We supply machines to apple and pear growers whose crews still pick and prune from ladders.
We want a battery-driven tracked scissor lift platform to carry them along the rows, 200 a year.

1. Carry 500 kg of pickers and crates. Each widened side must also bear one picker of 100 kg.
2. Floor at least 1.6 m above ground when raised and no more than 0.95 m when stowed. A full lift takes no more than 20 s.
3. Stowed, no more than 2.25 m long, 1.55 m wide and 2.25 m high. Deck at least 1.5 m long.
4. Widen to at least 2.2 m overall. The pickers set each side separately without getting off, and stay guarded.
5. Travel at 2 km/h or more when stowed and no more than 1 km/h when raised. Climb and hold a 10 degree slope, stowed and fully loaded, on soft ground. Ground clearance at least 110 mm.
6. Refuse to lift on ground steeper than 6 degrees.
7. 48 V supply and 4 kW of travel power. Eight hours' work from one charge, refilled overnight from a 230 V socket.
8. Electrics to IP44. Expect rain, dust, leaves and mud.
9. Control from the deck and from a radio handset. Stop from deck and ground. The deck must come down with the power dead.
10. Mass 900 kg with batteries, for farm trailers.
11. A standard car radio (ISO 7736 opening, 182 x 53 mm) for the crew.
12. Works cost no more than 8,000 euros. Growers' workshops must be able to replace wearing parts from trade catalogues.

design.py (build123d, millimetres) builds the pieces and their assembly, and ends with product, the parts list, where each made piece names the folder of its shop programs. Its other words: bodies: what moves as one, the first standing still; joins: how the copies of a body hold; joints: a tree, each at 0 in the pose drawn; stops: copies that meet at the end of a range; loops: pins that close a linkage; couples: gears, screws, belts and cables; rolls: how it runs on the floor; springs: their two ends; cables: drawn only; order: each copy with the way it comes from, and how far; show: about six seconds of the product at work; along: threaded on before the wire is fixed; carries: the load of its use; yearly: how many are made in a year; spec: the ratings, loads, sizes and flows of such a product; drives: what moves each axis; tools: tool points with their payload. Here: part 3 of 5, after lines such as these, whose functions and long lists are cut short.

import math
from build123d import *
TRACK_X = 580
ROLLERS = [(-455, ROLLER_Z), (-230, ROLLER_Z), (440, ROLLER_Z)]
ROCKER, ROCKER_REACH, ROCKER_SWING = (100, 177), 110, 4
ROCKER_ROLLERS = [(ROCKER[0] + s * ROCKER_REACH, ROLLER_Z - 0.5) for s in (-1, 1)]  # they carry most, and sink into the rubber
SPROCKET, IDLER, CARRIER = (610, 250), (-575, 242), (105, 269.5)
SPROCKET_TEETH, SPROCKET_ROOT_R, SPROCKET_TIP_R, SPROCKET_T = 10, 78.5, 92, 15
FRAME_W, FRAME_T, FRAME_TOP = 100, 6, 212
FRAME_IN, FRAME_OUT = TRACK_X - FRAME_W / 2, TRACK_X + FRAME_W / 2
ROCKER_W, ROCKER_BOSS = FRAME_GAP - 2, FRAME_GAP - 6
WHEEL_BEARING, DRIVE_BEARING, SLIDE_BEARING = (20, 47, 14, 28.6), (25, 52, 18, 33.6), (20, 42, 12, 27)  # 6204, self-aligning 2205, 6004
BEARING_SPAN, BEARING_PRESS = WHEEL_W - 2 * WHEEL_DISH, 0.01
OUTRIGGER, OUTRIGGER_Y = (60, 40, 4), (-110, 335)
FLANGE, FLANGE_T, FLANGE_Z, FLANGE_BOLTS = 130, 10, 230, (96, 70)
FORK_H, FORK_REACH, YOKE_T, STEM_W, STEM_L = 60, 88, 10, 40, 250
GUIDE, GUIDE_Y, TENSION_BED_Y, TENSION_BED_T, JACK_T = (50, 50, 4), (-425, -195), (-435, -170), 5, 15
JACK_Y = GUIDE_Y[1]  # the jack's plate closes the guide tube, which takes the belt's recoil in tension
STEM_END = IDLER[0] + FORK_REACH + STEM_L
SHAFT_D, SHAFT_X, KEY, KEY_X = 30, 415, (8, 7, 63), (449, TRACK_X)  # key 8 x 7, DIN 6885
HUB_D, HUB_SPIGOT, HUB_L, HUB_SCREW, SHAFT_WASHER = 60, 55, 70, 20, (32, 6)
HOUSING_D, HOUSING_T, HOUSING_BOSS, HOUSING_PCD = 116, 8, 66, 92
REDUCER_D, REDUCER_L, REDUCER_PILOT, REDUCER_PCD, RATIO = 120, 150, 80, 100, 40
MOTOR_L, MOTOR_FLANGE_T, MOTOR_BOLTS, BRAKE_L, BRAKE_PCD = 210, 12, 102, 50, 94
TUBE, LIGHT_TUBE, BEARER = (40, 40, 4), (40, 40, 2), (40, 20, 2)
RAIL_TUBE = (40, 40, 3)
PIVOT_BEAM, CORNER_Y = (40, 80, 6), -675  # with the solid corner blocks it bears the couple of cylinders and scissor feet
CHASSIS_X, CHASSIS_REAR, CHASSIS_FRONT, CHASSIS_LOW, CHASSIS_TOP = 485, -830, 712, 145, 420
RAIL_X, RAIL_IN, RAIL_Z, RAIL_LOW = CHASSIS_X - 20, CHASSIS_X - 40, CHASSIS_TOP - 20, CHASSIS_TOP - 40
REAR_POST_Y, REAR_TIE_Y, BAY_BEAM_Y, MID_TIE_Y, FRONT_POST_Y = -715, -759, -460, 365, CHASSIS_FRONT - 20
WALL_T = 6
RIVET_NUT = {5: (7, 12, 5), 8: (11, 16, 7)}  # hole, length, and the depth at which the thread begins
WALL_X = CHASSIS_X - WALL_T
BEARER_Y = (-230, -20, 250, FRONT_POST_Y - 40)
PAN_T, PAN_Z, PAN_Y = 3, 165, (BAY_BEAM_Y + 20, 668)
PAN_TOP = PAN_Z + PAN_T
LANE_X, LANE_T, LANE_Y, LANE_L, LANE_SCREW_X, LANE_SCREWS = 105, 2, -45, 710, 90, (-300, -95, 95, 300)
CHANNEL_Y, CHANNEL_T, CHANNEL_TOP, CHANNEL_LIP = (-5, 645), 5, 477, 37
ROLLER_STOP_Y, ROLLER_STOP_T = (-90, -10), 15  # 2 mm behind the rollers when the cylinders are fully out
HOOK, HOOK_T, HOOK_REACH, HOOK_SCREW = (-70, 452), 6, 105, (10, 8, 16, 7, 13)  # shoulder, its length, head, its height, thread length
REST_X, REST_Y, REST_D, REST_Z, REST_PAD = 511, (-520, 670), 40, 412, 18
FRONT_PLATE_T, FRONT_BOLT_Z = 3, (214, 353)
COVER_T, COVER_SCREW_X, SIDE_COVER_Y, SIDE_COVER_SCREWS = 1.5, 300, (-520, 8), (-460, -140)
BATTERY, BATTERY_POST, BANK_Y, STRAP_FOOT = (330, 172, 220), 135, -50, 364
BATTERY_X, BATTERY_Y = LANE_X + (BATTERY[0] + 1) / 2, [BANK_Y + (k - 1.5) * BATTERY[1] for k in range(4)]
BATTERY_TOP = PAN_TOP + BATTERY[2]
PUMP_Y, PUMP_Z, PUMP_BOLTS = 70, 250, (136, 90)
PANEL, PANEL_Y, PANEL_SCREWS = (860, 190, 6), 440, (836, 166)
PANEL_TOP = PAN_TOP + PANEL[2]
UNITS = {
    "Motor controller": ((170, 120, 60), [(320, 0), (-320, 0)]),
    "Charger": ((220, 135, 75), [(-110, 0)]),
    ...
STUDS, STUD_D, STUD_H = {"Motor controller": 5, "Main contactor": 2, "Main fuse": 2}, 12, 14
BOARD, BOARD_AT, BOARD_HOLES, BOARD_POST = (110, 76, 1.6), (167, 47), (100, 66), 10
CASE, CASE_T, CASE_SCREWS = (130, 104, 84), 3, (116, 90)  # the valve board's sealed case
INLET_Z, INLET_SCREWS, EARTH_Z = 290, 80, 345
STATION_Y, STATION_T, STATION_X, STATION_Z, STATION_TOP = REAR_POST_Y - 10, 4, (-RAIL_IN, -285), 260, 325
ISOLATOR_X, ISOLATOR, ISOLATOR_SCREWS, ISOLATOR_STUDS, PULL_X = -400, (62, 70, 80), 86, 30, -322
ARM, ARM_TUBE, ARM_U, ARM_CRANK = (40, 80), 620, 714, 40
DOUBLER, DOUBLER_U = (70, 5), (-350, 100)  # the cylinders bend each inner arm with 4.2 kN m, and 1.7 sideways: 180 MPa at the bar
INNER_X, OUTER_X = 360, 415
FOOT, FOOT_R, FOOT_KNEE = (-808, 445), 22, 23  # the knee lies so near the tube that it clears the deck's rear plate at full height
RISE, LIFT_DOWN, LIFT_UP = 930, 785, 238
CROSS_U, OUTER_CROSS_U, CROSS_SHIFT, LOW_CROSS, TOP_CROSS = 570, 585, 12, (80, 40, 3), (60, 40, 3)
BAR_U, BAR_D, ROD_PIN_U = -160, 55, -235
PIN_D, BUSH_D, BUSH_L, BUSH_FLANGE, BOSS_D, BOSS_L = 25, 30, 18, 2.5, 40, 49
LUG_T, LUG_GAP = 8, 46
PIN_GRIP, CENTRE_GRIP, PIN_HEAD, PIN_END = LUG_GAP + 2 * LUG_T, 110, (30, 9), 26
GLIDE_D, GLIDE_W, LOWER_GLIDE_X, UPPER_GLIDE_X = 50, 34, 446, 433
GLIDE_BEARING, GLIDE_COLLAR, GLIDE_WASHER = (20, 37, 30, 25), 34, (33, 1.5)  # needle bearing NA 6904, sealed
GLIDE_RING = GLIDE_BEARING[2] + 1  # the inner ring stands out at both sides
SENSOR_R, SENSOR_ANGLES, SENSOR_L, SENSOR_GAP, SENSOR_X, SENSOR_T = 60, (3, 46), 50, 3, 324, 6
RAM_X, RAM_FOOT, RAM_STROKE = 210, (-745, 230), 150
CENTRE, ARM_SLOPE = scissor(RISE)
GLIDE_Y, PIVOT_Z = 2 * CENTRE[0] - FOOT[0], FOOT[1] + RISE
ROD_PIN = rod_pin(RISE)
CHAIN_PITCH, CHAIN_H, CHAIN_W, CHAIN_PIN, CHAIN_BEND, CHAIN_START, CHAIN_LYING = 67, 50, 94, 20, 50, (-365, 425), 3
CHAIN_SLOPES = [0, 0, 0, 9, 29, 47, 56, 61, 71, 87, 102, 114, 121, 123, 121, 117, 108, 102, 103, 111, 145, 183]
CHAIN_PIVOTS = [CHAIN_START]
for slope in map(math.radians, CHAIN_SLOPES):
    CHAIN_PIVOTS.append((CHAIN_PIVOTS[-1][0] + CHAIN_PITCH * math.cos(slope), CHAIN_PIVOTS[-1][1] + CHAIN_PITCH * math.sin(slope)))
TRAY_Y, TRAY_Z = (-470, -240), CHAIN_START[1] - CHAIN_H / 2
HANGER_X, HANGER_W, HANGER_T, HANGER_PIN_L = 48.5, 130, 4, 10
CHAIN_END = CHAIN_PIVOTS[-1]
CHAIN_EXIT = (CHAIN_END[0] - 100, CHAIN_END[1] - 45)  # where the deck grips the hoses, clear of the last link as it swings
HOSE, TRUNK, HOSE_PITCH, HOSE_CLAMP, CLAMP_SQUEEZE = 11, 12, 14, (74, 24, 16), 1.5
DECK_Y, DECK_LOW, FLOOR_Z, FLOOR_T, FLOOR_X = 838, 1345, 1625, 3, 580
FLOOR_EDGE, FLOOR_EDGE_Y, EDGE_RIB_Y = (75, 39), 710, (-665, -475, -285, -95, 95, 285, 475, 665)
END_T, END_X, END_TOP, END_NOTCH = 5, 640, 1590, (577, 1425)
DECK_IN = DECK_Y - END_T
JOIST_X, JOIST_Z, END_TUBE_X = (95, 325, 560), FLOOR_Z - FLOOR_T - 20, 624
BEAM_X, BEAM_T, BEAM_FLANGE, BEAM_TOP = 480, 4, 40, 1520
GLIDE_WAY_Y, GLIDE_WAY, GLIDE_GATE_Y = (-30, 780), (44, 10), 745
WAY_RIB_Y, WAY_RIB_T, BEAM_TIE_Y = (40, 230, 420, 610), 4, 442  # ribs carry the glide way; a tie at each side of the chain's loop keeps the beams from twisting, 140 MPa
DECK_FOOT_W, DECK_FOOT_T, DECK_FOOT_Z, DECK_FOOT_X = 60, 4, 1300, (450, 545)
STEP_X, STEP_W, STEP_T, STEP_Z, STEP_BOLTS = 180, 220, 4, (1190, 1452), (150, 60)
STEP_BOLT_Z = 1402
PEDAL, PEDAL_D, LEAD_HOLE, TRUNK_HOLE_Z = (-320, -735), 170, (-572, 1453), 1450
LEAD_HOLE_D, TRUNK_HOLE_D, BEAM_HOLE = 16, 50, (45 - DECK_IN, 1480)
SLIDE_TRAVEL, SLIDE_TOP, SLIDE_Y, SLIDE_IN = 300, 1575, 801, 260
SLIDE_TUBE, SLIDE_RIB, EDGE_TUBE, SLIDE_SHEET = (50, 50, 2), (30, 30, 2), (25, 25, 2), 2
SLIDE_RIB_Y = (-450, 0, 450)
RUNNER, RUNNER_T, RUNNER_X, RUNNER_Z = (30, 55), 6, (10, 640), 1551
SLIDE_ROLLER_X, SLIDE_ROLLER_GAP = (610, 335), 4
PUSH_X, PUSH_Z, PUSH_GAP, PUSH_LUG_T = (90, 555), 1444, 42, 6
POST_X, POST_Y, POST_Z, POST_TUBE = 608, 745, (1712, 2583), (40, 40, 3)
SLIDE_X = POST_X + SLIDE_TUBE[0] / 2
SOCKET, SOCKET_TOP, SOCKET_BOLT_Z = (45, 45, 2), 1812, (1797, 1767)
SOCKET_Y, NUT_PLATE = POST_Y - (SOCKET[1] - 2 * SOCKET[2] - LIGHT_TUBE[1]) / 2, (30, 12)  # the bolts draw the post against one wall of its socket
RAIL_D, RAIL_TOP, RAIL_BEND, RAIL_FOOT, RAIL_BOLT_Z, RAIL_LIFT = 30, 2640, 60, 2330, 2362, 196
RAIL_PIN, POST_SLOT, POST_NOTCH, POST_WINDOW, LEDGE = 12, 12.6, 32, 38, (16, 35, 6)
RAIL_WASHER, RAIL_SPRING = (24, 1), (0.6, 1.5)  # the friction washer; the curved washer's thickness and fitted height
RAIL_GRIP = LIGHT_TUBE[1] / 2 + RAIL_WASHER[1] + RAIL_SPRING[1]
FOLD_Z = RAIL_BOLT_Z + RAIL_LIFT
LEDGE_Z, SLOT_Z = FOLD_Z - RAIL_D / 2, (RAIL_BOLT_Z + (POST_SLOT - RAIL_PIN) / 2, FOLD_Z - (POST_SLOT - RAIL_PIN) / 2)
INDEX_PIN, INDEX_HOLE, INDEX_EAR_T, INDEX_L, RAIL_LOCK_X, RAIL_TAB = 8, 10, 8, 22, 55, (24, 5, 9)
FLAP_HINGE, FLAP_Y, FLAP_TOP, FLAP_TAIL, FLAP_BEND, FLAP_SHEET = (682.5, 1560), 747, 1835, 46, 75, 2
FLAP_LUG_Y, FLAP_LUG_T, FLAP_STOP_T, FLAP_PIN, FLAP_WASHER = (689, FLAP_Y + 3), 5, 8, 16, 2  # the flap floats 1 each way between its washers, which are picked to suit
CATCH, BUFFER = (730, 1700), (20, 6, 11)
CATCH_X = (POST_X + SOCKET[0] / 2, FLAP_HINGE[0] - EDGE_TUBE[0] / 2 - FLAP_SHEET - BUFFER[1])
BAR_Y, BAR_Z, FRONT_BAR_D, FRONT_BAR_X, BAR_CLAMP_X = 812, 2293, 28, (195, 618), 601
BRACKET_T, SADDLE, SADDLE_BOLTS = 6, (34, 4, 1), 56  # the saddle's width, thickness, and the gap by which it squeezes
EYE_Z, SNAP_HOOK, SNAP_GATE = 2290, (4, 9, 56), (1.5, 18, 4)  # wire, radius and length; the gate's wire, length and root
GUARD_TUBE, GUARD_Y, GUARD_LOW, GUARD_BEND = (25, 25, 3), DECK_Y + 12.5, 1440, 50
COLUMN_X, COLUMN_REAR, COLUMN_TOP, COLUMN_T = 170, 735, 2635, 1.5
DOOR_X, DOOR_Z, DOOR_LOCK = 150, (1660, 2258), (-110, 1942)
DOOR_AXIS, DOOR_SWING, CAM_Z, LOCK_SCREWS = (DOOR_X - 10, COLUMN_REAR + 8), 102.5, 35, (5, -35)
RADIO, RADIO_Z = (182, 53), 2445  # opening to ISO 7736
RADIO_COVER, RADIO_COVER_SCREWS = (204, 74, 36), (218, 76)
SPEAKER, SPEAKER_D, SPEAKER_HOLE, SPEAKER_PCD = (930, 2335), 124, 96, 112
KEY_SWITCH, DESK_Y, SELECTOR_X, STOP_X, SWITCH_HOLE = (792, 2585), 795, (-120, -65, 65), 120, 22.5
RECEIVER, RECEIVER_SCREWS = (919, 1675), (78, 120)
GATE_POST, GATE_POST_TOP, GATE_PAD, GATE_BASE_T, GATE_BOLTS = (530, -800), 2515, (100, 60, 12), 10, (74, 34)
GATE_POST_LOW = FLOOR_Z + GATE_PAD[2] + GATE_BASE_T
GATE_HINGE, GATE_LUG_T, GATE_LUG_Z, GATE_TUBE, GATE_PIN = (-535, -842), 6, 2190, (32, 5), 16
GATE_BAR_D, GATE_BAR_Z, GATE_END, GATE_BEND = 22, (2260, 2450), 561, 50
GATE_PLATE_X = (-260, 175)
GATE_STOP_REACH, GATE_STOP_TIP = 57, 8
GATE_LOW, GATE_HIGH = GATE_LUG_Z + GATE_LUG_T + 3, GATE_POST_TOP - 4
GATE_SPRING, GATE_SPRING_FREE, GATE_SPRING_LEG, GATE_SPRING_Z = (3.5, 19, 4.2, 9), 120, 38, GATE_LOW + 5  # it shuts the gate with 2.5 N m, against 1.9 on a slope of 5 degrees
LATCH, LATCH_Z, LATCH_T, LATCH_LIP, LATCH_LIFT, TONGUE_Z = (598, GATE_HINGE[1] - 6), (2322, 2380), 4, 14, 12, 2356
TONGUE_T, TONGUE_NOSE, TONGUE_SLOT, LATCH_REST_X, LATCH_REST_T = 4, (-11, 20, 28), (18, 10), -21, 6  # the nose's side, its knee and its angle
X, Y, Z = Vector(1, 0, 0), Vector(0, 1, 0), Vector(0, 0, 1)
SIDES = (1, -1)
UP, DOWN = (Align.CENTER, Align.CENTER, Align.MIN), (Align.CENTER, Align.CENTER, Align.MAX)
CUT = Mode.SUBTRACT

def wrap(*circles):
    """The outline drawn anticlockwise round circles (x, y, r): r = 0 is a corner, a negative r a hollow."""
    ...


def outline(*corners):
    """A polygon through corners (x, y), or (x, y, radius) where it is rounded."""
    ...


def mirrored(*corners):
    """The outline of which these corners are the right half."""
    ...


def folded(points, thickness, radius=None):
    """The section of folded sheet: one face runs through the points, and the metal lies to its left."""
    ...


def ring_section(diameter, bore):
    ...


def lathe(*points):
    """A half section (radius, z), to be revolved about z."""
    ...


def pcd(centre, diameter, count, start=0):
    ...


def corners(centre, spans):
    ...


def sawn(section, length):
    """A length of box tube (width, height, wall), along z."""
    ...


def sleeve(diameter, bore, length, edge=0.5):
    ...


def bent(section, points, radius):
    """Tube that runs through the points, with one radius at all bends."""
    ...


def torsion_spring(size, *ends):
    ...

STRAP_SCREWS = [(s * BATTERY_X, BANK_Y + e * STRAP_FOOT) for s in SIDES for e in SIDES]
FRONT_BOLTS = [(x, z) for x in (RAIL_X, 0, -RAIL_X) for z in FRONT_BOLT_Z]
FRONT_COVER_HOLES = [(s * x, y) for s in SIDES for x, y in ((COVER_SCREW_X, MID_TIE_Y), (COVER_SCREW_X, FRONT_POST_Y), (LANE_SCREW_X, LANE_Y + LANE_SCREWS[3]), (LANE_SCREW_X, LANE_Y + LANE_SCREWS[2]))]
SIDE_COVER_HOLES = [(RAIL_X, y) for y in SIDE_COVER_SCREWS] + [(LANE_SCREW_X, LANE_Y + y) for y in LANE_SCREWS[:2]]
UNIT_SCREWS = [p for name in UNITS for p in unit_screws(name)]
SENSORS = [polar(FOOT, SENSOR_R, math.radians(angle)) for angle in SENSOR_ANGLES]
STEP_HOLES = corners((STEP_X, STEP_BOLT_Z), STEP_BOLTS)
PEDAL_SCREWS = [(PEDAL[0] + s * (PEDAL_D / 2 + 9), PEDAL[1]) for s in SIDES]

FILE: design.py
# A pin hinge is drawn about its axis at the door's edge, with z into the door
DOOR_BACK = COLUMN_REAR + COLUMN_T - DOOR_AXIS[1]


def make_door_hinge():
    with BuildPart() as hinge:
        with Locations((0, 0, -3)):
            Box(24, -2 * DOOR_BACK, 12, align=DOWN)
            Cylinder(5, 3, align=UP)
        Cylinder(3, 16, align=UP)
    return hinge.part


def make_door_eye():
    with BuildPart() as eye:
        with BuildSketch(Plane.XY.offset(0.1)):
            add(mirrored((7, DOOR_BACK), (7, -DOOR_BACK, 5)))
            Circle(3.05, mode=CUT)
        extrude(amount=18)
    return eye.part


def make_door_stop():
    with BuildPart() as strip:
        Box(24, DOOR_Z[1] - DOOR_Z[0] - 40, COLUMN_T, align=UP)
    return strip.part


def make_door_lock():
    with BuildPart() as lock:
        with BuildSketch():
            RectangleRounded(28, 116, 8)
        extrude(amount=11)
        chamfer(lock.faces().sort_by(Axis.Z)[-1].edges(), 2)
        Box(21.9, 89.9, 16, align=DOWN)
        with Locations([(0, y, -16) for y in LOCK_SCREWS]):
            Cylinder(2, 12, align=UP, mode=CUT)
    return lock.part


def make_door_clamp():
    with BuildPart() as case:
        Box(30, 98, 26, align=DOWN)
        Box(22, 90, 16 - COLUMN_T, align=DOWN, mode=CUT)
        with Locations([(0, y) for y in LOCK_SCREWS]):
            Cylinder(2.25, 26, align=DOWN, mode=CUT)
        with Locations((0, CAM_Z, -17)):
            Cylinder(5.05, 9, align=DOWN, mode=CUT)
    return case.part


def make_door_cam():
    with BuildPart() as cam:
        revolve(lathe((0, -17), (5, -17), (5, -26.1), (9, -26.1), (9, -29), (0, -29)))
        extrude(Plane.XZ * outline((0, -26.1), (-38, -26.1), (-38, -COLUMN_T), (-48, -COLUMN_T), (-48, -29), (0, -29)), amount=8, both=True)
    return cam.part


def make_radio():
    with BuildPart() as radio:
        Box(188, 58, 20, align=UP)
        chamfer(radio.faces().sort_by(Axis.Z)[-1].edges(), 3)
        Box(RADIO[0] - 0.4, RADIO[1] - 0.4, 120, align=DOWN)
        with Locations((-52, 0, 20)):
            Cylinder(12, 9, align=UP)
        with Locations((28, 6, 20)):
            Box(100, 20, 1, align=DOWN, mode=CUT)
        barb = outline((RADIO[0] / 2 - 1, -COLUMN_T), (RADIO[0] / 2 + 0.5, -COLUMN_T), (RADIO[0] / 2 - 1, -14))
        extrude(Plane.XZ * barb, amount=8, both=True)  # the spring tabs of its cage
        extrude(Rot(Z=180) * (Plane.XZ * barb), amount=8, both=True)
    return radio.part


def make_radio_cover():
    """It is drawn with its lid shut."""
    length, height, depth = RADIO_COVER
    with BuildPart() as cover:
        Box(RADIO_COVER_SCREWS[0] + 14, RADIO_COVER_SCREWS[1] + 14, 3, align=UP)
        Box(length, height, depth, align=UP)
        with Locations((0, height / 2 + 2, depth - 4)):
            Cylinder(4, length - 40, rotation=(0, 90, 0))  # hinge
        with Locations((0, -height / 2, depth - 6)):
            Box(40, 8, 10)  # latch
        Box(length - 8, height - 8, depth - 3, align=UP, mode=CUT)
        with GridLocations(*RADIO_COVER_SCREWS, 2, 2):
            Cylinder(2.4, 3, align=UP, mode=CUT)
    return cover.part


def make_speaker():
    r = SPEAKER_D / 2
    with BuildPart() as speaker:
        revolve(lathe((0, -45), (28, -45), (28, -25), (SPEAKER_HOLE / 2 - 1, -4), (SPEAKER_HOLE / 2 - 1, 0), (r, 0), (r, 4), (r - 12, 4), (r - 14, 14, 8), (20, 22, 60), (0, 22)))
        with Locations(pcd((0, 0), SPEAKER_PCD, 3, 90)):
            Cylinder(2.4, 4, align=UP, mode=CUT)
    return speaker.part


def panel_switch(*head):
    """A switch for a 22 mm hole, with this half section above the panel."""
    with BuildPart() as switch:
        revolve(lathe((0, -35), (10, -35), (10, -14), (11, -14), (11, 0), (14.5, 0), *head))
    return switch.part


def make_joystick():
    with BuildPart() as stick:
        add(panel_switch((22, 1), (22, 6), (10, 30), (7, 45), (16, 52, 8), (17, 96, 14), (0, 96)))
        with Locations((0, 17, 68)):
            Box(12, 10, 26)  # the dead man's trigger
    return stick.part


def make_stop_button():
    return panel_switch((14.5, 10), (10, 10), (10, 18), (20, 18), (20, 30, 8), (0, 30))


def make_selector():
    with BuildPart() as switch:
        add(panel_switch((14.5, 8), (0, 8)))
        Box(7, 26, 22, align=UP)
    return switch.part


def make_key_switch():
    with BuildPart() as switch:
        add(panel_switch((14.5, 8, 3), (0, 8)))
        with Locations((0, 0, 7)):
            Box(3, 20, 22, align=UP)
    return switch.part


def make_switch_nut():
    return sleeve(29, 22, 7)


def make_receiver():
    with BuildPart() as box:
        Box(RECEIVER_SCREWS[0] + 20, 2 * RECEIVER_SCREWS[1] + 24, 50, align=DOWN)
        with GridLocations(*RECEIVER_SCREWS, 2, 3):
            Cylinder(2, 12, align=DOWN, mode=CUT)
    return box.part


# ==== Gate

def gate_plate(thickness, hole):
    with BuildPart() as plate:
        with BuildSketch():
            RectangleRounded(*GATE_PAD[:2], 4)
            with GridLocations(*GATE_BOLTS, 2, 2):
                Circle(hole / 2, mode=CUT)
        extrude(amount=thickness)
    return plate.part


def make_gate_pad():
    return gate_plate(GATE_PAD[2], 8)  # M8


def make_gate_base():
    return gate_plate(GATE_BASE_T, 9)


def make_gate_post():
    return sawn(LIGHT_TUBE, GATE_POST_TOP - GATE_POST_LOW)


def make_post_plug():
    with BuildPart() as plug:
        with BuildSketch():
            RectangleRounded(*LIGHT_TUBE[:2], 3)
        extrude(amount=5)
        with BuildSketch():
            RectangleRounded(36.04, 36.04, 1)
        extrude(amount=-14)
    return plug.part


HINGE_OFF = (GATE_HINGE[0] + GATE_POST[0], GATE_HINGE[1] - GATE_POST[1])


def gate_lug(front=(), ear=()):
    with BuildPart() as lug:
        with BuildSketch():
            add(wrap((*HINGE_OFF, 17), *[(*spot, 8) for spot in ear], (20, -20, 0), *front, (-20, -20, 0)))
            with Locations(HINGE_OFF):
                Circle((GATE_PIN + 0.3) / 2, mode=CUT)
            for spot in ear:
                with Locations(spot):
                    Circle(3, mode=CUT)  # for the spring's leg
        extrude(amount=GATE_LUG_T)
    return lug.part


def make_upper_gate_lug():
    return gate_lug(front=[(17, 17, 3), (-17, 17, 3)])


def make_lower_gate_lug():
    return gate_lug(ear=[(HINGE_OFF[0] + GATE_SPRING_LEG, HINGE_OFF[1] - GATE_SPRING[1] + 3 - GATE_SPRING[0] / 2)])


# The spring's first leg is turned down into the lower lug; the second rises behind the gate's lower bar
GATE_SPRING_ENDS = (270, 70, (GATE_SPRING_LEG, (0, 0, -25)), (89.5, (0, 0, 25)))


def make_gate_spring():
    return torsion_spring(GATE_SPRING, *GATE_SPRING_ENDS)


def make_gate_tube():
    diameter, wall = GATE_TUBE
    with BuildPart() as tube:
        extrude(ring_section(diameter, diameter - 2 * wall), amount=GATE_HIGH - GATE_LOW)
        with Locations([Plane.YZ * Pos(0, z - GATE_LOW) for z in GATE_BAR_Z]):
            Cylinder((GATE_BAR_D + 0.25) / 2, diameter, align=UP, mode=CUT)
    return tube.part


GATE_PATH = [(x, 0, z - GATE_BAR_Z[0]) for x, z in ((10, GATE_BAR_Z[0]), (GATE_END - GATE_HINGE[0], GATE_BAR_Z[0]), (GATE_END - GATE_HINGE[0], GATE_BAR_Z[1]), (10, GATE_BAR_Z[1]))]


def make_gate_loop():
    return bent(ring_section(GATE_BAR_D, GATE_BAR_D - 4), GATE_PATH, GATE_BEND)


def make_gate_plate():
    with BuildPart() as plate:
        with BuildSketch():
            RectangleRounded(GATE_PLATE_X[1] - GATE_PLATE_X[0], GATE_BAR_Z[1] - GATE_BAR_Z[0] + 10, 3)
        extrude(amount=2)
    return plate.part


def make_gate_tongue():
    (side, knee, angle), root, stop = TONGUE_NOSE, GATE_END + GATE_BAR_D / 2 - LATCH[0], GATE_POST[1] - LATCH_T - LATCH[1]
    drop = (stop - knee) * math.tan(math.radians(angle))
    with BuildPart() as tongue:
        extrude(Plane.YZ * folded([(stop, TONGUE_T - drop), (knee, TONGUE_T), (-16, TONGUE_T)], TONGUE_T, 2 * TONGUE_T), amount=40, both=True)
        extrude(outline((root, -16), (18, -16, 6), (18, stop), (side, stop), (side, knee - 6), (root, knee - 6)), amount=30, both=True, mode=Mode.INTERSECT)
        with BuildSketch():
            SlotOverall(*TONGUE_SLOT)
        extrude(amount=TONGUE_T, mode=CUT)
    return tongue.part


def make_latch_rest():
    """1 mm under the tongue, with a ramp for a gate that sags."""
    top, back = TONGUE_Z - 1 - LATCH_Z[0] - LATCH_T, GATE_POST[1] - LATCH_T - LATCH[1]
    with BuildPart() as rest:
        extrude(outline((-LATCH_LIP, 0), (back - 5, 0), (back, 5), (back, top), (2, top, 10), (-LATCH_LIP, top - 10, 2)), amount=LATCH_REST_T)
    return rest.part


def make_gate_stop():
    face, flank = -HINGE_OFF[1] - LIGHT_TUBE[1] / 2, HINGE_OFF[0] + LIGHT_TUBE[0] / 2
    with BuildPart() as stop:  # when the gate is wide open, its tip meets the post's side at the far corner
        with BuildSketch():
            add(wrap((0, 0, face - 1.5), (-face, 1 - flank, -3), (-GATE_STOP_REACH, -flank - GATE_STOP_TIP, GATE_STOP_TIP), (-8, -24, 20)))
            Circle((GATE_TUBE[0] + 0.3) / 2, mode=CUT)
        extrude(amount=GATE_LUG_T)
    return stop.part


def make_gate_bush():
    r, bore = (GATE_TUBE[0] - 2 * GATE_TUBE[1] + 0.04) / 2, (GATE_PIN + 0.15) / 2  # the press closes the bore
    with BuildPart() as bush:
        revolve(lathe((bore, -17), (r - 0.8, -17), (r, -15), (r, 0), (14, 0), (14, 3), (bore, 3)))
    return bush.part


def make_gate_pin():
    length = GATE_POST_TOP + GATE_LUG_T - GATE_LUG_Z
    with BuildPart() as pin:
        Cylinder((GATE_PIN - 0.05) / 2, length, align=UP)
        Cylinder(4, 20, align=UP, mode=CUT)  # M8
        with Locations((0, 0, length)):
            Cylinder(4, 20, align=DOWN, mode=CUT)  # M8
    return pin.part


def make_latch_box():
    height, back, post = LATCH_Z[1] - LATCH_Z[0], GATE_POST[1] - LATCH[1], GATE_POST[0] + 20 - LATCH[0]
    with BuildPart() as box:
        extrude(Plane.YZ * folded([(-30, 0), (back, 0), (back, height), (-30, height)], LATCH_T), amount=60, both=True)
        extrude(outline((post, back), (post, back - 26), (LATCH_REST_X - 1, back - 26, 3), (LATCH_REST_X - 1, -LATCH_LIP, 2), (26, -LATCH_LIP), (26, back)), amount=height, mode=Mode.INTERSECT)
        with Locations((0, 0, height)):
            Cylinder(6, LATCH_T, align=DOWN, mode=CUT)  # M12 x 1.5
    return box.part


def make_latch_cheek():
    with BuildPart() as cheek:
        with BuildSketch():
            RectangleRounded(GATE_POST[1] - LATCH[1] + 20, LATCH_Z[1] - LATCH_Z[0], 3)
        extrude(amount=3)
    return cheek.part


def make_spring_bolt():
    with BuildPart() as body:
        with BuildSketch():
            RegularPolygon(9.5, 6, major_radius=False)
        extrude(amount=8)
        revolve(lathe((0, -LATCH_T - 8), (6, -LATCH_T - 8), (6, 0), (8, 0), (8, 45), (0, 45)))
        revolve(lathe((0, -15), (4.03, -15), (4.03, 12), (6, 12), (6, 16 + LATCH_LIFT), (4.03, 16 + LATCH_LIFT), (4.03, 45), (0, 45)), mode=CUT)
    return body.part


def make_spring_bolt_pin():
    tip = TONGUE_Z - 6 - LATCH_Z[1]
    with BuildPart() as pin:
        revolve(lathe((0, tip), (4, tip, 2.5), (4, 12), (5.9, 12), (5.9, 16), (4, 16), (4, 48), (7, 48), (12, 76, 5), (0, 76)))
    return pin.part


# ==== Standard parts

HEX = {5: (8, 3.5, 4.7), 6: (10, 4, 5.2), 8: (13, 5.3, 6.8), 10: (16, 6.4, 8.4), 12: (18, 7.5, 10.8), 16: (24, 10, 14.8)}  # across flats, head, nut
LOCK_NUT_H = 19.1  # DIN 6926 M16


def hexagon(thread):
    with BuildSketch() as sketch:
        RegularPolygon(HEX[thread][0] / 2, 6, major_radius=False)
    return sketch.sketch


def make_hex_bolt(thread, length):
    with BuildPart() as bolt:
        extrude(hexagon(thread), amount=HEX[thread][1])
        Cylinder(thread / 2, length, align=DOWN)
    return bolt.part


def make_cap_screw(thread, length):
    with BuildPart() as screw:
        Cylinder({4: 7, 5: 8.5, 6: 10, 8: 13}[thread] / 2, thread, align=UP)
        Cylinder(thread / 2, length, align=DOWN)
    return screw.part


def round_screw(thread, length, head, height):
    with BuildPart() as screw:
        revolve(lathe((0, -length), (thread / 2, -length), (thread / 2, 0), (head / 2, 0), (head / 2, 0.25 * height), (0.25 * head, height), (0, height)))
    return screw.part


def make_button_screw(thread, length):
    return round_screw(thread, length, *{5: (9.5, 2.75), 6: (10.5, 3.3)}[thread])


def make_pan_screw(thread, length):
    return round_screw(thread, length, *{3: (5.6, 2.4), 4: (8, 3.1)}[thread])


def make_tapping_screw():
    return round_screw(4.2, 13, 8, 3.5)


def make_set_screw(thread, length):
    with BuildPart() as screw:
        Cylinder(thread / 2, length, align=DOWN)
    return screw.part


def make_nut(thread, collar=0):
    with BuildPart() as nut:
        extrude(hexagon(thread), amount=HEX[thread][2])
        if collar:
            Cylinder(0.45 * HEX[thread][0], HEX[thread][2] + collar, align=UP)
        Cylinder(thread / 2, 3 * thread, align=UP, mode=CUT)
    return nut.part


def make_lock_nut(thread):
    return make_nut(thread, collar=0.3 * thread)


def make_flange_nut():
    with BuildPart() as nut:
        extrude(hexagon(16), amount=15)
        revolve(lathe((0, 0), (17.25, 0), (17.25, 2.4), (11.5, 4.5), (11.5, LOCK_NUT_H), (0, LOCK_NUT_H)))
        Cylinder(8, LOCK_NUT_H, align=UP, mode=CUT)
    return nut.part


def make_weld_nut():
    with BuildPart() as nut:
        with BuildSketch():
            RegularPolygon(16, 6, major_radius=False)
            Circle(8, mode=CUT)
        extrude(amount=16)
    return nut.part


def make_dome_nut():
    with BuildPart() as nut:
        extrude(hexagon(12), amount=9.6)
        revolve(lathe((0, 9), (8.5, 9), (8.5, 24, 8), (0, 24)))
        Cylinder(6, 14.4, align=UP, mode=CUT)
    return nut.part


def make_thin_nut():
    with BuildPart() as nut:
        extrude(hexagon(12), amount=6)
        Cylinder(6, 6, align=UP, mode=CUT)
    return nut.part


def make_rivet_nut(thread):
    hole, length, _ = RIVET_NUT[thread]
    with BuildPart() as nut:  # without its flush head and the fold that setting raises behind the wall
        extrude(ring_section(hole + 0.04, thread), amount=-length)
    return nut.part


def make_clinch_nut():
    with BuildPart() as nut:
        revolve(lathe((3, -0.9), (4.35, -0.9), (4.35, 0), (5.5, 0), (5.5, 4), (3, 4)))
    return nut.part


def make_washer(bore, diameter, thickness):
    with BuildPart() as washer:
        extrude(ring_section(diameter, bore), amount=thickness)
    return washer.part


def make_inner_ring(size):
    return make_washer(size[0], size[3], size[2])


def make_outer_ring(size):
    return make_washer(size[3] + 0.04, size[1], size[2])


# ==== Where the copies stand. Of a pair, the right one comes first.

def aim(origin, axis, x_dir=None):
    return Location(Plane(origin=origin, x_dir=x_dir, z_dir=axis))


def side_on(x, y=0, z=0):
    """For a plate that is drawn in (y, z); it lies from x to the right."""
    return aim((x, y, z), X, Y)


def end_on(y, x=0, z=0):
    """For a plate that is drawn in (x, z); it lies from y to the rear."""
    return aim((x, y, z), -Y, X)


def plates(xs, thickness, y=0, z=0):
    """Side-on plates with their inner faces at xs, on both sides."""
    return [side_on(x if s > 0 else -x - thickness, y, z) for s in SIDES for x in xs]


def pointing(faces, spots):
    """Round things across the machine at each spot (y, z), on both sides. A face is (x, 1) for outward or (x, -1) for inward."""
    return [aim((s * x, y, z), s * way * X, Y) for s in SIDES for y, z in spots for x, way in faces]


def astride(half, way=1):
    """Two faces of a track unit, `half` from its middle; they point apart, or together."""
    return [(TRACK_X + half, way), (TRACK_X - half, -way)]


def turned(*places):
    """Places on the right, then the same turned half round to the left."""
    return [*places, *[Rot(Z=180) * p for p in places]]


def on(frames, *places):
    return [frame * p for frame in frames for p in places]


def upright(spots, z):
    return [Pos(x, y, z) for x, y in spots]


def both(*spots):
    return [(s * x, y) for s in SIDES for x, y in spots]


def tilted(spot, angle, x=0):
    """Across the machine at (y, z), with its own x at an angle above forward."""
    return aim((x, *spot), X, (0, math.cos(angle), math.sin(angle)))


FIXED_AXLES, WHEELS = [*ROLLERS, IDLER, CARRIER], [*ROLLERS, IDLER, *ROCKER_ROLLERS]
TRACKS, MIDDLE, RING_FACE = [s * TRACK_X for s in SIDES], [(TRACK_X, 1)], BEARING_SPAN / 2
FLAG_WAY = Vector(0, -24, 18)
FLAGS = [aim((s * FRAME_OUT, *ROCKER), s * X, FLAG_WAY) for s in SIDES]
SHAFTS = pointing([(WALL_X, 1)], [SPROCKET])
REDUCERS = [aim((s * WALL_X, *SPROCKET), s * X, -Z) for s in SIDES]
MOTORS = on(REDUCERS, Pos(Z=-REDUCER_L))
BRAKES = on(MOTORS, Pos(Z=-MOTOR_L))
HOUSING_BOLTS, FLIP = pcd(SPROCKET, HOUSING_PCD, 4, 45), Rot(X=180)
JACK_HEAD = STEM_END + 150
LUG_X = [(x - LUG_GAP / 2 - LUG_T, x + LUG_GAP / 2) for x in (RAM_X, INNER_X, OUTER_X)]
RAM_LUG_X, FOOT_LUG_X, DECK_LUG_X = LUG_X

PAN_BOLTS = [*STRAP_SCREWS, *corners((0, PUMP_Y), PUMP_BOLTS), *corners((0, PANEL_Y), PANEL_SCREWS)]
COVER_HOLES, CHAIN_SCREWS = FRONT_COVER_HOLES + both(*SIDE_COVER_HOLES), both((20, CHAIN_START[0] - 80))
EARTH = aim((RAIL_IN, REAR_POST_Y, EARTH_Z), -X)
PANEL_FACE = [Pos(0, PANEL_Y, PANEL_TOP)]
INLET = end_on(REAR_POST_Y - 20, RAIL_X, INLET_Z)
STATION = {name: end_on(STATION_Y, x, STATION_Z) for name, x in (("switch", ISOLATOR_X), ("pull", PULL_X))}
CASE_FLOOR = on(PANEL_FACE, Pos(*BOARD_AT))
UNIT_STUDS = [(f"{name}-{n + 1}", Pos(x + UNITS[name][0][0] * ((k + 0.5) / count - 0.5), y, UNITS[name][0][2]))
              for name, count in STUDS.items() for n, (x, y) in enumerate(UNITS[name][1]) for k in range(count)]

INNER = tilted(CENTRE, ARM_SLOPE)
OUTER = Pos(0, 2 * CENTRE[0]) * Rot(Z=180) * INNER
LOWER_GLIDE, UPPER_GLIDE, DECK_PIVOT = (GLIDE_Y, FOOT[1]), (GLIDE_Y, PIVOT_Z), (FOOT[0], PIVOT_Z)
RAM_WAY = Vector(0, ROD_PIN[0] - RAM_FOOT[0], ROD_PIN[1] - RAM_FOOT[1]).normalized()
CENTRE_HEAD = OUTER_X + BOSS_L / 2 + BUSH_FLANGE + 0.2
LINKS = [tilted(pivot, math.radians(slope)) for pivot, slope in zip(CHAIN_PIVOTS, CHAIN_SLOPES)]
GLIDES = [(LOWER_GLIDE_X, LOWER_GLIDE), (UPPER_GLIDE_X, UPPER_GLIDE)]

DECK_FEET = [Pos(s * sum(DECK_FOOT_X) / 2, y, DECK_FOOT_Z) * Rot(Z=90 - 90 * s) for s in SIDES for y in REST_Y]
STEP = Pos(STEP_X, -DECK_Y, STEP_BOLT_Z) * Rot(Z=180)
OUTER_ROLLERS, INNER_ROLLERS = ([aim((s * x, e * DECK_IN, RUNNER_Z + lift), -e * Y) for s in SIDES for e in SIDES] for x, lift in zip(SLIDE_ROLLER_X, (0.5, -0.5)))
POSTS = both((POST_X, POST_Y), (POST_X, -POST_Y))
FLAPS = turned(aim((FLAP_HINGE[0], 0, FLAP_HINGE[1]), Z, -Y))
FLAP_PINS = [aim((s * FLAP_HINGE[0], e * (FLAP_LUG_Y[1] + FLAP_LUG_T), FLAP_HINGE[1]), e * Y, Z) for s in SIDES for e in SIDES]
SADDLES = [aim((s * BAR_CLAMP_X, BAR_Y, BAR_Z), Y, Z) for s in SIDES]
WINGS = [Pos(0, GUARD_Y, GUARD_LOW) * Rot(Z=a) for a in (0, 180)]
SPEAKERS = [aim((s * COLUMN_X, *SPEAKER), s * X, s * Y) for s in SIDES]
DOOR_PINS = [Pos(*DOOR_AXIS, DOOR_Z[0] + 2), Pos(*DOOR_AXIS, DOOR_Z[1] - 2) * Rot(Y=180)]
DESK_Z = COLUMN_TOP + COLUMN_T
KEY_SWITCHES = pointing([(COLUMN_X, 1)], [KEY_SWITCH])
GATE_POSTS = both(GATE_POST)


def arm_ends(frame, x):
    return on([frame], *[Pos(e * ARM_U, e * ARM_CRANK, s * x - ARM[0] / 2) * Rot(Z=90 - 90 * e) for s in SIDES for e in SIDES])


def bushes(x, width, spot):
    return pointing([(x + width / 2, 1), (x - width / 2, -1)], [spot])


def post_bolts(half, heights, way):
    """Along the machine at each rail post, `half` from its middle: toward the deck's end, or away from it."""
    return [aim((x, y + math.copysign(half, way * y), z), math.copysign(1, way * y) * Y) for x, y in POSTS for z in heights]


def on_glides(offset):
    """On the four rollers' axles, so far outboard of the rollers' inner faces."""
    return [place for x, spot in GLIDES for place in pointing([(x + offset, 1)], [spot])]


def outward(x, ys, z):
    """For a plate that is drawn in (x, z) about its middle plane, on both sides, with its x pointing outward."""
    return [Pos(s * x, y, z) * Rot(Z=90 - 90 * s) * end_on(0) for s in SIDES for y in ys]


RAIL_EAR_Y, FLAP_EAR_Y = POST_Y + (POST_TUBE[1] + INDEX_EAR_T) / 2, FLAP_LUG_Y[1] + INDEX_EAR_T / 2
RAIL_INDEX, FLAP_INDEX = ([aim((s * x, y + INDEX_EAR_T / 2, z), Y) for s in SIDES] for x, y, z in ((POST_X + RAIL_LOCK_X, RAIL_EAR_Y, FOLD_Z), (FLAP_HINGE[0], FLAP_EAR_Y, CATCH[1])))
STRAP_X, STRAP_Z = GATE_POST[0] + 33, EYE_Z - 3.7
SNAP_HOOKS = upright(both((STRAP_X, GATE_POST[1])), STRAP_Z)


at = {
    # tracks
    "Belt": [side_on(x) for x in TRACKS],
    "Outer track plate": plates([FRAME_OUT - FRAME_T], FRAME_T),
    "Inner track plate": plates([FRAME_IN], FRAME_T),
    "Outrigger": pointing([(CHASSIS_X + FLANGE_T, 1)], [(y, FRAME_TOP - OUTRIGGER[1] / 2) for y in OUTRIGGER_Y]),
    "Outrigger flange": pointing([(CHASSIS_X, 1)], [(y, FLANGE_Z) for y in OUTRIGGER_Y]),
    "Outrigger bolt": pointing([(WALL_X, -1)], [p for y in OUTRIGGER_Y for p in corners((y, FLANGE_Z), FLANGE_BOLTS)]),
    "Tension bed": [Pos(x, sum(TENSION_BED_Y) / 2, FRAME_TOP) for x in TRACKS],
    "Stem guide": [end_on(GUIDE_Y[1], x, IDLER[1]) for x in TRACKS],
    "Jack plate": [end_on(JACK_Y + JACK_T, x, IDLER[1]) for x in TRACKS],
    "Jack screw": [aim((x, JACK_HEAD, IDLER[1]), Y, X) for x in TRACKS],
    "Jack nut": [aim((x, JACK_Y + JACK_T, IDLER[1]), Y, X) for x in TRACKS],
    "Fork cheek": plates([FRAME_IN, FRAME_OUT - FRAME_T], FRAME_T, *IDLER),
    "Fork yoke": [end_on(IDLER[0] + FORK_REACH, x, IDLER[1]) for x in TRACKS],
    "Fork stem": [end_on(STEM_END, x, IDLER[1]) for x in TRACKS],
    "Track wheel": pointing(MIDDLE, WHEELS),
    "Carrier wheel": pointing(MIDDLE, [CARRIER]),
    "Wheel bearing outer": pointing(astride(RING_FACE, -1), [*WHEELS, CARRIER]),
    "Wheel bearing inner": pointing(astride(RING_FACE, -1), [*WHEELS, CARRIER]),
    "Bearing spacer": pointing([(TRACK_X - RING_FACE + WHEEL_BEARING[2], 1)], [*WHEELS, CARRIER]),
    "Wheel spacer": pointing(astride(RING_FACE), FIXED_AXLES),
    "Wheel axle": pointing([(FRAME_IN, -1)], FIXED_AXLES),
    "Axle nut": pointing([(FRAME_OUT, 1)], FIXED_AXLES),
    "Rocker plate": plates([TRACK_X - ROCKER_W / 2, TRACK_X + ROCKER_W / 2 - FRAME_T], FRAME_T, *ROCKER),
    "Rocker boss": pointing([(TRACK_X - ROCKER_BOSS / 2, 1)], [ROCKER]),
    "Rocker bush": bushes(TRACK_X, ROCKER_BOSS, ROCKER),
    "Rocker spacer": pointing(astride(RING_FACE), ROCKER_ROLLERS),
    "Rocker axle": pointing([(TRACK_X - ROCKER_W / 2, -1)], ROCKER_ROLLERS),
    "Rocker nut": pointing([(TRACK_X + ROCKER_W / 2, 1)], ROCKER_ROLLERS),
    "Rocker pin": on(FLAGS, Pos(Z=5)),
    "Pin flag": FLAGS,
    "Flag screw": on(FLAGS, Pos(FLAG_WAY.length, 0, 4)),
    # travel drives
    "Sprocket": pointing([(TRACK_X - SPROCKET_T / 2, 1)], [SPROCKET]),
    "Sprocket hub": pointing(MIDDLE, [SPROCKET]),
    "Hub screw": [aim((s * (TRACK_X + HUB_SCREW), SPROCKET[0] + SHAFT_D / 2 + 3 + 8, SPROCKET[1]), Y) for s in SIDES],
    "Drive shaft": pointing([(SHAFT_X, 1)], [SPROCKET]),
    "Key": [aim((s * x, SPROCKET[0] + SHAFT_D / 2 - 4, SPROCKET[1]), Y, X) for s in SIDES for x in KEY_X],
    "Bearing housing": pointing([(FRAME_OUT, 1)], [SPROCKET]),
    "Drive bearing outer": pointing([(FRAME_OUT, 1)], [SPROCKET]),
    "Drive bearing inner": pointing([(FRAME_OUT, 1)], [SPROCKET]),
    "Shaft washer": pointing([(FRAME_OUT + DRIVE_BEARING[2], 1)], [SPROCKET]),
    "Shaft nut": pointing([(FRAME_OUT + DRIVE_BEARING[2] + SHAFT_WASHER[1], 1)], [SPROCKET]),
    "Housing washer": pointing([(FRAME_OUT + HOUSING_T, 1)], HOUSING_BOLTS),
    "Housing bolt": pointing([(FRAME_OUT + HOUSING_T + 2, 1)], HOUSING_BOLTS),
    "Housing nut": pointing([(FRAME_OUT - FRAME_T, -1)], HOUSING_BOLTS),
    "Reducer": REDUCERS,
    "Reducer output": SHAFTS,
    "Reducer input": SHAFTS,
    "Reducer bolt": pointing([(CHASSIS_X, 1)], pcd(SPROCKET, REDUCER_PCD, 6, 30)),
    "Motor": MOTORS,
    "Motor rotor": on(SHAFTS, Pos(Z=-REDUCER_L)),
    "Motor screw": on(MOTORS, *[Pos(*p, -MOTOR_FLANGE_T) * FLIP for p in corners((0, 0), (MOTOR_BOLTS, MOTOR_BOLTS))]),
    "Brake": BRAKES,
    "Brake disc": BRAKES,
    "Brake screw": on(BRAKES, *[Pos(*p, -BRAKE_L) * FLIP for p in pcd((0, 0), BRAKE_PCD, 3)]),
    # chassis
    "Side rail": [end_on(CHASSIS_FRONT, s * RAIL_X, RAIL_Z) for s in SIDES],
    "Corner block": plates([RAIL_IN], RAIL_TUBE[0]),
    "Pivot beam": [side_on(-RAIL_IN, REAR_TIE_Y, CHASSIS_TOP - PIVOT_BEAM[1] / 2)],
    "Rear beam": [side_on(-CHASSIS_X, CHASSIS_REAR + 20, RAIL_LOW - 20)],
    "Rear tie": [side_on(-RAIL_IN, REAR_POST_Y, CHASSIS_LOW + 20)],
    "Cover tie": [side_on(-RAIL_IN, y, RAIL_Z) for y in (MID_TIE_Y, FRONT_POST_Y)],
    "Bay beam": [side_on(-WALL_X, BAY_BEAM_Y, CHASSIS_LOW + 20)],
    "Ram tie": [end_on(BAY_BEAM_Y - 20, s * RAM_X, CHASSIS_LOW + 20) for s in SIDES],
    "Rear post": [aim((s * RAIL_X, REAR_POST_Y, CHASSIS_LOW), Z, -X) for s in SIDES],
    "Front post": [Pos(x, FRONT_POST_Y, CHASSIS_LOW) for x in (RAIL_X, -RAIL_X, 0)],
    "Bearer": [side_on(-WALL_X, y, CHASSIS_LOW + 10) for y in BEARER_Y],
    "Chassis wall": plates([WALL_X], WALL_T),
    "Floor pan": [Pos(Z=PAN_Z)],
    "Lane wall": on([Pos(0, LANE_Y, PAN_TOP)], *turned(Pos(LANE_X, 0))),
    "Ram bracket": plates(RAM_LUG_X, LUG_T),
    "Foot lug": plates(FOOT_LUG_X, LUG_T, *FOOT),
    "Roller channel": on([Pos(0, sum(CHANNEL_Y) / 2, RAIL_LOW)], *turned(end_on(0, CHASSIS_X))),
    "Roller stop": plates([RAIL_IN], ROLLER_STOP_T),
    "Service hook": [p * Rot(Z=180) for p in plates([RAIL_IN - (HOOK_SCREW[1] + HOOK_T) / 2], HOOK_T, *HOOK)],
    "Hook screw": pointing([(RAIL_IN, -1)], [HOOK]),
    "Rest base": [Pos(s * REST_X, y, REST_Z) * Rot(Z=90 - 90 * s) for s in SIDES for y in REST_Y],
    "Rest": upright(both(*[(REST_X, y) for y in REST_Y]), REST_Z),
    "Rest pad": upright(both(*[(REST_X, y) for y in REST_Y]), DECK_FOOT_Z - LIFT_DOWN - REST_PAD),
    "Front plate nut": [aim((x, CHASSIS_FRONT, z), Y) for x, z in FRONT_BOLTS],
    "Cover nut": upright(COVER_HOLES, CHASSIS_TOP),
    "Front plate": [end_on(CHASSIS_FRONT + FRONT_PLATE_T)],
    "Front plate bolt": [aim((x, CHASSIS_FRONT + FRONT_PLATE_T, z), Y) for x, z in FRONT_BOLTS],
    "Front cover": [Pos(Z=CHASSIS_TOP)],
    "Side cover": [Pos(Z=CHASSIS_TOP), Pos(Z=CHASSIS_TOP + COVER_T) * Rot(Y=180)],
    "Cover screw": upright(COVER_HOLES, CHASSIS_TOP + COVER_T),
    "Chain tray": [Pos(Z=TRAY_Z)],
    # supply and electrics
    "Battery": upright(both(*[(BATTERY_X, y) for y in BATTERY_Y]), PAN_TOP),
    "Terminal cap": upright(both(*[(BATTERY_X + e * BATTERY_POST, y) for y in BATTERY_Y for e in SIDES]), BATTERY_TOP + 15),
    "Battery strap": upright(both((BATTERY_X, BANK_Y)), PAN_TOP),
    "Power unit": [Pos(0, PUMP_Y, PAN_TOP)],
    "Electrical panel": [Pos(0, PANEL_Y, PAN_TOP)],
    "Strap bolt": upright(STRAP_SCREWS, PAN_TOP + 3),
    "Pan bolt": upright(PAN_BOLTS[4:8], PAN_TOP + 5) + upright(PAN_BOLTS[8:], PANEL_TOP),
    "Pan nut": on(upright(PAN_BOLTS, PAN_Z), FLIP),
    **{name: on(PANEL_FACE, *upright(spots, 0)) for name, (_, spots) in UNITS.items()},
    "Unit screw": on(PANEL_FACE, *upright(UNIT_SCREWS, 3)),
    "Stud boot": on(PANEL_FACE, *[place for _, place in UNIT_STUDS]) + [STATION["switch"] * Pos(0, s * ISOLATOR_STUDS / 2, -ISOLATOR[2]) * FLIP for s in SIDES],
    "Board case": CASE_FLOOR,
    "Board pillar": on(CASE_FLOOR, *upright(corners((0, 0), BOARD_HOLES), CASE_T)),
    "Valve board": on(CASE_FLOOR, Pos(Z=CASE_T + BOARD_POST)),
    "Board screw": on(CASE_FLOOR, *upright(corners((0, 0), BOARD_HOLES), CASE_T + BOARD_POST + BOARD[2])),
    "Case lid": on(CASE_FLOOR, Pos(Z=CASE[2])),
    "Case screw": on(CASE_FLOOR, *upright(corners((0, 0), CASE_SCREWS), CASE[2] + CASE_T)),
    "Charge inlet": [INLET],
    "Inlet screw": [INLET * Pos(0, s * INLET_SCREWS / 2, 3) for s in SIDES],
    "Inlet nut": [INLET * Pos(0, s * INLET_SCREWS / 2) for s in SIDES],
    "Earth stud": [EARTH],
    "Earth nut": [EARTH * Pos(Z=2)],
    "Station plate": [end_on(STATION_Y + STATION_T)],
    "Battery switch": [STATION["switch"]],
    "Battery switch screw": [STATION["switch"] * Pos(0, s * ISOLATOR_SCREWS / 2, 3) for s in SIDES],
    "Lowering pull": [STATION["pull"]],
    "Lowering pull nut": [STATION["pull"] * Pos(Z=-STATION_T) * FLIP],
    "Sensor bracket": [side_on(SENSOR_X)],
    "Height switch": [side_on(INNER_X - ARM[0] / 2 - SENSOR_GAP, *spot) for spot in SENSORS],
    "Height switch nut": [aim((SENSOR_X, *spot), -X, Y) for spot in SENSORS],
    # scissor
    "Inner arm": [INNER * aim((0, 0, s * INNER_X), X, Z) for s in SIDES],
    "Arm doubler": [INNER * Pos(Z=s * INNER_X + z) for s in SIDES for z in (ARM[0] / 2, -ARM[0] / 2 - DOUBLER[1])],
    "Inner foot": arm_ends(INNER, INNER_X),
    "Inner boss": pointing([(INNER_X - BOSS_L / 2, 1)], [CENTRE]),
    "Inner low cross": [INNER * Pos(-CROSS_U, 0, ARM[0] / 2 - INNER_X)],
    "Inner top cross": [INNER * Pos(CROSS_U, 0, ARM[0] / 2 - INNER_X)],
    "Ram bar": [INNER * Pos(BAR_U, 0)],
    "Rod lug": [INNER * Pos(BAR_U, 0, p.position.X) for p in plates(RAM_LUG_X, LUG_T)],
    "Upper axle": pointing([(INNER_X + ARM[0] / 2, 1)], [UPPER_GLIDE]),
    "Inner foot bush": bushes(INNER_X, ARM[0], FOOT),
    "Inner centre bush": bushes(INNER_X, BOSS_L, CENTRE),
    "Outer arm": [OUTER * aim((0, 0, -s * OUTER_X), X, Z) for s in SIDES],
    "Outer foot": arm_ends(OUTER, -OUTER_X),
    "Outer boss": pointing([(OUTER_X - BOSS_L / 2, 1)], [CENTRE]),
    "Outer cross": [OUTER * Pos(e * OUTER_CROSS_U, e * CROSS_SHIFT, ARM[0] / 2 - OUTER_X) for e in SIDES],
    "Lower axle": pointing([(OUTER_X + ARM[0] / 2, 1)], [LOWER_GLIDE]),
    "Outer foot bush": bushes(OUTER_X, ARM[0], DECK_PIVOT),
    "Outer centre bush": bushes(OUTER_X, BOSS_L, CENTRE),
    "Lower roller": pointing([(LOWER_GLIDE_X, 1)], [LOWER_GLIDE]),
    "Upper roller": pointing([(UPPER_GLIDE_X, 1)], [UPPER_GLIDE]),
    "Roller bearing outer": on_glides(0),
    "Roller bearing inner": on_glides(-0.5),
    "Roller washer": on_glides(GLIDE_RING - 0.5),
    "Lower circlip": on_glides(GLIDE_RING + GLIDE_WASHER[1] - 0.35)[:2],
    "Upper circlip": on_glides(GLIDE_RING + GLIDE_WASHER[1] - 0.35)[2:],
    "Centre pin": pointing([(CENTRE_HEAD, 1)], [CENTRE]),
    "Centre nut": pointing([(CENTRE_HEAD - CENTRE_GRIP, -1)], [CENTRE]),
    "Base pin": pointing([(INNER_X + PIN_GRIP / 2, 1)], [FOOT]) + pointing([(RAM_X - PIN_GRIP / 2, -1)], [RAM_FOOT]),
    "Base nut": pointing([(INNER_X - PIN_GRIP / 2, -1)], [FOOT]) + pointing([(RAM_X + PIN_GRIP / 2, 1)], [RAM_FOOT]),
    "Rod pin": pointing([(RAM_X - PIN_GRIP / 2, -1)], [ROD_PIN]),
    "Rod nut": pointing([(RAM_X + PIN_GRIP / 2, 1)], [ROD_PIN]),
    "Lift barrel": [aim((s * RAM_X, *RAM_FOOT), RAM_WAY, -X) for s in SIDES],
    "Lift rod": [aim((s * RAM_X, *ROD_PIN), RAM_WAY, -X) for s in SIDES],
    # drag chain
    "Chain foot": [side_on(0, *CHAIN_START)],
    "Chain screw": upright(CHAIN_SCREWS, TRAY_Z + 4),
    "Chain nut": upright(CHAIN_SCREWS, TRAY_Z),
    "Lower hose clamp": [end_on(CHAIN_START[0] - CHAIN_H, 0, CHAIN_START[1])],
    "Chain link": LINKS[CHAIN_LYING:-1],
    "Chain end link": LINKS[-1:],
    "Chain pin": [aim((s * (CHAIN_W / 2 - 8.5), *pivot), s * X) for pivot in CHAIN_PIVOTS[:-1] for s in SIDES],
    "Hanger pin": pointing([(HANGER_X - HANGER_PIN_L, 1)], [CHAIN_END]),
    "Hanger screw": pointing([(HANGER_X + HANGER_T, 1)], [CHAIN_END]),
    "Hose bracket": [end_on(CHAIN_EXIT[0] - (HOSE_CLAMP[2] - HANGER_T) / 2, 0, CHAIN_EXIT[1])],
    "Upper hose clamp": [end_on(CHAIN_EXIT[0] - HOSE_CLAMP[2] / 2, 0, CHAIN_EXIT[1])],
    "Chain hanger": plates([HANGER_X], HANGER_T, *CHAIN_END),
    # deck
    "Rear plate": [end_on(-DECK_IN)],
    "Front deck plate": [end_on(DECK_Y)],
    "Side beam": turned(Pos(BEAM_X, 0, DECK_LOW)),
    "Glide way": upright(both((BEAM_X - BEAM_T - GLIDE_WAY[0] / 2, sum(GLIDE_WAY_Y) / 2)), PIVOT_Z + GLIDE_D / 2),
    "Way rib": outward(BEAM_X - BEAM_T, WAY_RIB_Y, PIVOT_Z + GLIDE_D / 2 + GLIDE_WAY[1]),
    "Beam tie": [side_on(BEAM_T - BEAM_X, e * BEAM_TIE_Y, BEAM_TOP - 2 * BEAM_T - LIGHT_TUBE[1] / 2) for e in SIDES],
    "Deck lug": plates(DECK_LUG_X, LUG_T, *DECK_PIVOT),
    "Weld nut": pointing([(OUTER_X + PIN_GRIP / 2, 1)], [DECK_PIVOT]),
    "Deck pin": pointing([(OUTER_X - PIN_GRIP / 2, -1)], [DECK_PIVOT]),
    "Deck foot": DECK_FEET,
    "Foot gusset": on(DECK_FEET, end_on(DECK_FOOT_W / 2), end_on(DECK_FOOT_T - DECK_FOOT_W / 2)),
    "End tube": [side_on(-END_TUBE_X, e * (DECK_IN - 20), JOIST_Z) for e in SIDES],
    "Joist": [end_on(DECK_IN - 40, s * x, JOIST_Z) for s in SIDES for x in JOIST_X],
    "Edge rib": outward(FLOOR_X, EDGE_RIB_Y, FLOOR_Z),
    "Deck floor": [Pos(Z=FLOOR_Z - FLOOR_T)],
    "Push anchor": turned(*[end_on(y, PUSH_X[0], PUSH_Z) for y in (PUSH_GAP / 2 + PUSH_LUG_T, -PUSH_GAP / 2)]),
    "Anchor bolt": turned(aim((PUSH_X[0], PUSH_GAP / 2 + PUSH_LUG_T, PUSH_Z), Y)),
    "Anchor nut": turned(end_on(-PUSH_GAP / 2 - PUSH_LUG_T, PUSH_X[0], PUSH_Z)),
    "Roller stud": OUTER_ROLLERS,
    "Roller post": INNER_ROLLERS,
    "Dome nut": on(OUTER_ROLLERS, Pos(Z=-END_T) * FLIP),
    "Slide bearing inner": on(OUTER_ROLLERS + INNER_ROLLERS, Pos(Z=SLIDE_ROLLER_GAP)),
    "Slide bearing outer": on(OUTER_ROLLERS + INNER_ROLLERS, Pos(Z=SLIDE_ROLLER_GAP)),
    "Step": [STEP],
    "Step tread": [STEP * Pos(0, 68, STEP_Z[0] - STEP_BOLT_Z)],
    "Step bolt": [end_on(-DECK_Y - STEP_T, x, z) for x, z in STEP_HOLES],
    "Step nut": [aim((x, -DECK_IN, z), Y) for x, z in STEP_HOLES],
    "Foot switch": [Pos(*PEDAL, FLOOR_Z)],
    "Foot switch screw": upright(PEDAL_SCREWS, FLOOR_Z + 3),
    "Foot switch nut": upright(PEDAL_SCREWS, FLOOR_Z),
    "Grommet": [end_on(-DECK_IN, *LEAD_HOLE)],
    "Beam grommet": [aim((BEAM_T - BEAM_X, *BEAM_HOLE), -X)],
    "Trunk grommet": [aim((0, DECK_IN, TRUNK_HOLE_Z), Y)],
    # side slides
    "Push barrel": [aim((s * PUSH_X[0], 0, PUSH_Z), s * X, -Y) for s in SIDES],
    "Push rod": [aim((s * PUSH_X[1], 0, PUSH_Z), s * X, -Y) for s in SIDES],
    "Push bolt": turned(aim((PUSH_X[1], PUSH_GAP / 2 + PUSH_LUG_T, PUSH_Z), Y)),
    "Push nut": turned(end_on(-PUSH_GAP / 2 - PUSH_LUG_T, PUSH_X[1], PUSH_Z)),
    "Push bracket": turned(*[end_on(y, PUSH_X[1], PUSH_Z) for y in (PUSH_GAP / 2 + PUSH_LUG_T, -PUSH_GAP / 2)]),
    "Slide beam": turned(end_on(0, POST_X, SLIDE_TOP - SLIDE_TUBE[1] / 2)),
    "Slide back": turned(end_on(0, SLIDE_IN + SLIDE_RIB[0] / 2, SLIDE_TOP - SLIDE_RIB[1] / 2)),
    "Slide rib": turned(*[side_on(SLIDE_IN + SLIDE_RIB[0], y, SLIDE_TOP - SLIDE_RIB[1] / 2) for y in SLIDE_RIB_Y]),
    "Slide edge": turned(end_on(FLAP_LUG_Y[0] - 25, SLIDE_X + EDGE_TUBE[0] / 2, FLAP_HINGE[1])),
    "Slide runner": turned(*[aim((sum(RUNNER_X) / 2, e * SLIDE_Y, RUNNER_Z), e * X, e * Y) for e in SIDES]),
    "Slide floor": turned(Pos((SLIDE_X + SLIDE_IN) / 2, 0, SLIDE_TOP)),
    "Flap lug": turned(*[end_on(y, *FLAP_HINGE) for face in FLAP_LUG_Y for y in (face + FLAP_LUG_T, -face)]),
    "Flap stop": turned(*[Pos(SLIDE_X + 15, e * (sum(FLAP_LUG_Y) + FLAP_LUG_T) / 2, FLAP_HINGE[1] + EDGE_TUBE[0] / 2) for e in SIDES]),
    "Post socket": turned(*[aim((POST_X, e * SOCKET_Y, SLIDE_TOP), Z, e * X) for e in SIDES]),
    "Catch boss": turned(*[side_on(CATCH_X[1], e * CATCH[0], CATCH[1]) for e in SIDES]),
    "Flap ear": outward(FLAP_HINGE[0], [FLAP_EAR_Y], CATCH[1]),
    "Rail post": [Pos(x, y, POST_Z[0]) * Rot(Z=180 * (x < 0)) for x, y in POSTS],
    "Rail ledge": [Pos(x, y, LEDGE_Z) * Rot(Z=180 * (x < 0)) * Pos((POST_TUBE[0] + LEDGE[0]) / 2, 0) for x, y in POSTS],
    "Rail ear": outward(POST_X + RAIL_LOCK_X, [RAIL_EAR_Y], FOLD_Z),
    "Post nut plate": [Pos(x, y, POST_Z[0]) * Rot(Z=180 * (y < 0)) * end_on(POST_TUBE[1] / 2 - POST_TUBE[2]) for x, y in POSTS],
    "Post bolt": post_bolts(LIGHT_TUBE[1] / 2 + SOCKET[2], SOCKET_BOLT_Z, 1),
    "Top rail": turned(Pos(POST_X, 0, RAIL_FOOT) * Rot(Z=90)),
    "Rail tab": outward(POST_X + RAIL_LOCK_X, [POST_Y + RAIL_TAB[2] + RAIL_TAB[1] / 2], FOLD_Z),
    "Rail pin": post_bolts(0, [RAIL_BOLT_Z], 1),
    "Rail friction washer": [p for way in SIDES for p in post_bolts(LIGHT_TUBE[1] / 2, [RAIL_BOLT_Z], way)],
    "Rail spring": [p for way in SIDES for p in post_bolts(RAIL_GRIP - RAIL_SPRING[1], [RAIL_BOLT_Z], way)],
    "Rail washer": [p for way in SIDES for p in post_bolts(RAIL_GRIP, [RAIL_BOLT_Z], way)],
    "Rail bolt": post_bolts(RAIL_GRIP + 2, [RAIL_BOLT_Z], 1),
    "Rail nut": post_bolts(RAIL_GRIP + 2, [RAIL_BOLT_Z], -1),
    "Rail index bolt": RAIL_INDEX,
    "Rail index pin": RAIL_INDEX,
    "Bar bracket": [Pos(s * POST_X, POST_Y, BAR_Z) * Rot(Y=90 - 90 * s) for s in SIDES],
    "Front bar": pointing([(FRONT_BAR_X[0] + 8, 1)], [(BAR_Y, BAR_Z)]),
    "Bar plug": pointing([(FRONT_BAR_X[0] + 8, -1)], [(BAR_Y, BAR_Z)]),
    "Saddle": SADDLES,
    "Saddle bolt": on(SADDLES, *[Pos(s * SADDLE_BOLTS / 2, 0, FRONT_BAR_D / 2 - SADDLE[1] - SADDLE[2]) * FLIP for s in SIDES]),
    "Saddle nut": on(SADDLES, *[Pos(s * SADDLE_BOLTS / 2, 0, FRONT_BAR_D / 2 + BRACKET_T) for s in SIDES]),
    "Post eye": [aim((s * POST_X - 2, -POST_Y - 20, EYE_Z), X, -Y) for s in SIDES],
